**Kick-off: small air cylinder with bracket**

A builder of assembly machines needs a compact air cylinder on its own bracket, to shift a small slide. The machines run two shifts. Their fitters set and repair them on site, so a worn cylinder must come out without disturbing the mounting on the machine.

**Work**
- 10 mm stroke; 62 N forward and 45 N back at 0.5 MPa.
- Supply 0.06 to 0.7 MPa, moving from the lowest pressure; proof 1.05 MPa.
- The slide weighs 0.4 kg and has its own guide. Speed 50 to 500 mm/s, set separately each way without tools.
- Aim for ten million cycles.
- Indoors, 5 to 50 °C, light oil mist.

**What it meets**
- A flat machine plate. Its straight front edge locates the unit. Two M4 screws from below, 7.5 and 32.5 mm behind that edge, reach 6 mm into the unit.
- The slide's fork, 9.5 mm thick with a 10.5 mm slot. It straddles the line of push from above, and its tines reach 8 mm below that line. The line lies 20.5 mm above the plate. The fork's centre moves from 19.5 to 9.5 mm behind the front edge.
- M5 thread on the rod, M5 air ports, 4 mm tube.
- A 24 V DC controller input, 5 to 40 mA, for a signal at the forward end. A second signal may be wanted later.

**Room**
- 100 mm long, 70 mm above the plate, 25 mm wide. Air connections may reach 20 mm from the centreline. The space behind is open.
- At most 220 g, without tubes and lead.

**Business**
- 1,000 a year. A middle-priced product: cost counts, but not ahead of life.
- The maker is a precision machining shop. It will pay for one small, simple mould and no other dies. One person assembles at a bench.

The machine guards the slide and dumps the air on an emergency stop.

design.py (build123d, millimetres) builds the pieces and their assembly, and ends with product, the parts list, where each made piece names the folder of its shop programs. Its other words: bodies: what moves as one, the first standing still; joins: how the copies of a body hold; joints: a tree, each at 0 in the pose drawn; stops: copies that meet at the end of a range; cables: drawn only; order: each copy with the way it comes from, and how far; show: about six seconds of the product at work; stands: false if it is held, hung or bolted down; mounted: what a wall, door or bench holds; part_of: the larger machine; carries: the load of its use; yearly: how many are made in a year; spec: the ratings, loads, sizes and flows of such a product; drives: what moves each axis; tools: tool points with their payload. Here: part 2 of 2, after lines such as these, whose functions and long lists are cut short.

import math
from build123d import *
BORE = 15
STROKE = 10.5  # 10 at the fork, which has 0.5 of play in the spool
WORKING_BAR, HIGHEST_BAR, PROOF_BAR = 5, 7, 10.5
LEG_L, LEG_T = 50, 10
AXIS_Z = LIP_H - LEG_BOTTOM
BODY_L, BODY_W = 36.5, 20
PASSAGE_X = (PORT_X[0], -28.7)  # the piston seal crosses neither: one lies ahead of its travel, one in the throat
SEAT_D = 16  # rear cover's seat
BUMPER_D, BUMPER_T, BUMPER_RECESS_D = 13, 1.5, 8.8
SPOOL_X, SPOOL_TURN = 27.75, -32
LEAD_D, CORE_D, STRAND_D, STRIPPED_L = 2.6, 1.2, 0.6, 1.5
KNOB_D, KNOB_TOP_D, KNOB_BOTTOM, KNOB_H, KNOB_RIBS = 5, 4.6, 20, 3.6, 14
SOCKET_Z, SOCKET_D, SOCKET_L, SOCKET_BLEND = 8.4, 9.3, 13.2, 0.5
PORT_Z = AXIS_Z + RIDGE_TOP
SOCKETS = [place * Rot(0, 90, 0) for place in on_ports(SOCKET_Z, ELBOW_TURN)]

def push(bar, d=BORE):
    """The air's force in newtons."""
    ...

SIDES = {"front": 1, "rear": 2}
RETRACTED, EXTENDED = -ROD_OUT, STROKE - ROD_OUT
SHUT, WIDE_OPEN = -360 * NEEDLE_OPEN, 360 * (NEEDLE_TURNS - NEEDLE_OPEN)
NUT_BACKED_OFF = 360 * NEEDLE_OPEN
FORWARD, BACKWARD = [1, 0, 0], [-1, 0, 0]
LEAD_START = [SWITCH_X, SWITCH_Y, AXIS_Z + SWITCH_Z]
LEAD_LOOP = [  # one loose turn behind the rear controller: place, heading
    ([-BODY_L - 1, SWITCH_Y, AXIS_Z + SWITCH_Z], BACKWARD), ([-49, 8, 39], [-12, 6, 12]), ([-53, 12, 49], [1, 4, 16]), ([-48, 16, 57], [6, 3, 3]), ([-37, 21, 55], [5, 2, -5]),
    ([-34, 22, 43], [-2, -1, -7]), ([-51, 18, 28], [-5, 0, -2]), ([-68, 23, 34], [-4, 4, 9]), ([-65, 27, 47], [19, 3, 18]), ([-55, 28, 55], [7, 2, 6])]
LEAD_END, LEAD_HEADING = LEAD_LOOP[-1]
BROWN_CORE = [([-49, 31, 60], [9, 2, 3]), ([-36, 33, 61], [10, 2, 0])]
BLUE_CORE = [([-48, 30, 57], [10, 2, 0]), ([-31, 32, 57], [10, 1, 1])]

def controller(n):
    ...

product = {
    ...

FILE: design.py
    # Air: 0.06 to 0.7 MPa from the machine's five-port valve; the rear socket extends the rod, the front socket draws it in.
    # The machine guards the spool's travel, and its stop button drops a dump valve ahead of that valve.
    # 24 V DC, 5 to 40 mA, from the machine's controller: input -> brown core -> lamp board -> reed -> blue core -> 0 V.
    "cables": [
        {"name": "switch lead", "d": LEAD_D, "finish": "#dcd6d8 plastic", "through": [["frame", LEAD_START, BACKWARD], *[["frame", *point] for point in LEAD_LOOP]]},
        {"name": "brown core", "d": CORE_D, "finish": "#a9783f plastic", "through": [["frame", LEAD_END, LEAD_HEADING], *[["frame", *point] for point in BROWN_CORE]]},
        {"name": "blue core", "d": CORE_D, "finish": "#3f7fe0 plastic", "through": [["frame", LEAD_END, LEAD_HEADING], *[["frame", *point] for point in BLUE_CORE]]},
        *[{"name": "stripped end", "d": STRAND_D, "finish": "copper", "through": [["frame", end, heading], ["frame", list(Vector(end) + Vector(heading).normalized() * STRIPPED_L), heading]]}
          for end, heading in (BROWN_CORE[-1], BLUE_CORE[-1])],
    ],
    "order": [
        {"group": "piston and magnet", "steps": [
            {"put": ["Piston-1"]},
            {"put": ["Magnet-1"], "from": FORWARD, "travel": 10}]},
        {"group": "piston rod", "steps": [
            {"put": ["Rod-1"]},
            {"put": ["Piston plate-1"], "from": BACKWARD, "travel": 20},
            {"put": ["Piston gasket-1"], "from": BACKWARD, "travel": 20},
            # With the rod in a collet, a pin driver tightens the piston to 1 N m: 1250 N of preload against a knock of 470 N.
            {"put": ["@piston and magnet"], "from": BACKWARD, "travel": 20},
            {"put": ["Bumper-1"], "from": FORWARD, "travel": 50},
            {"put": ["Bumper-2"], "from": BACKWARD, "travel": 10},
            {"put": ["Piston seal-1"], "from": BACKWARD, "travel": 10}]},
        {"group": "cover", "steps": [
            {"put": ["Rear cover-1"]},
            {"put": ["Cover seal-1"], "from": FORWARD, "travel": 10}]},
        {"group": "bracket and nut", "steps": [
            {"put": ["Bracket-1"]},
            {"put": ["Mounting nut-1"], "from": [0, 0, 1], "travel": 25}]},
        {"put": ["Body-1"]},
        # Bore, guide and all seals take lithium-soap cylinder grease.
        {"put": ["Rod seal-1"], "from": FORWARD, "travel": 10},  # squeezed oval, fed in edge first and set square with a blunt pin
        {"put": ["@piston rod"], "from": BACKWARD, "travel": 75},
        {"put": ["@cover"], "from": BACKWARD, "travel": 12},
        {"put": ["Circlip-1"], "from": BACKWARD, "travel": 8},
        # The nut is spun in the relief as the nose comes through, and tightened to 10 N m. It and the clamp screws take medium thread locker.
        {"put": ["@bracket and nut"], "from": FORWARD, "travel": 40},
        {"put": ["Rod nut-1"], "from": FORWARD, "travel": 30},
        {"put": ["Spool-1"], "from": FORWARD, "travel": 25},
        {"put": ["Switch case-1", "Reed capsule-1", "Lamp board-1", "Potting-1"], "from": [0, 1, 0], "travel": 12},
        {"put": ["Switch clamp-1"], "from": [0, 1, 0], "travel": 12},
        {"put": ["Clamp screw-1"], "from": [0, 1, 0], "travel": 12},  # 0.15 N m: 100 N, or 4 MPa, on the solid part of the switch
        {"put": ["Switch clamp-2"], "from": [0, -1, 0], "travel": 12},
        {"put": ["Clamp screw-2"], "from": [0, -1, 0], "travel": 12},
        {"put": controller(1), "from": [0, 0, 1], "travel": 30},
        {"put": controller(2), "from": [0, 0, 1], "travel": 30},
    ],
    "show": [
        {"move": {"rod.slide": RETRACTED}, "seconds": 0.8},
        {"move": {"rod.slide": EXTENDED}, "seconds": 0.8},
        {"move": {"front lock nut": NUT_BACKED_OFF, "rear lock nut": NUT_BACKED_OFF, "front elbow": -35, "rear elbow": -30}, "seconds": 0.7},
        {"move": {"front needle": 720, "rear needle": 720, "rod.turn": -SPOOL_TURN}, "seconds": 0.7},
        {"move": {"front needle": 0, "rear needle": 0, "front lock nut": 0, "rear lock nut": 0}, "seconds": 0.7},
        *[{"move": {"rod.slide": end}, "seconds": 0.4} for end in (RETRACTED, EXTENDED) * 3],
    ],
    "carries": [{"on": ["Spool-1"], "newtons": push(HIGHEST_BAR), "way": BACKWARD}],
    "stands": False,
    "mounted": ["Bracket-1"],
    "part_of": "assembly machine",
    "spec": {
        "grams": 185,
        "size": [BODY_L + LEG_L, None, round(PORT_Z + KNOB_BOTTOM + KNOB_H)],
        "volts": 24,
        "mates": [["Body-1", "M5"], ["Body-1", "M14x1"], ["Rod-1", "M5"], ["Bracket-1", "M4"]],
        "work": [{"drive": "rod.slide", "by": "fluid", "out": "rod.slide", "travel": STROKE, "newtons": round(0.7 * push(WORKING_BAR)), "rated": push(WORKING_BAR)}],
        "loads": [{"in": "Body-1", "bar": PROOF_BAR}, {"on": "Rear cover-1", "newtons": push(PROOF_BAR, SEAT_D), "way": BACKWARD}],
        # The exhaust, which the needles meter and shut; supply air goes the other way, past the check cups, at any setting
        "flows": [{"of": "air", "bar": HIGHEST_BAR, "in": [x, 0, AXIS_Z + (BORE + BUMPER_D) / 4], "out": list((socket * Pos(0, 0, SOCKET_L)).position),
                   "open": {f"{side} needle": WIDE_OPEN}, "shut": {f"{side} needle": SHUT}, "bore": 1} for side, socket, x in zip(SIDES, SOCKETS, PASSAGE_X)],
    },
}
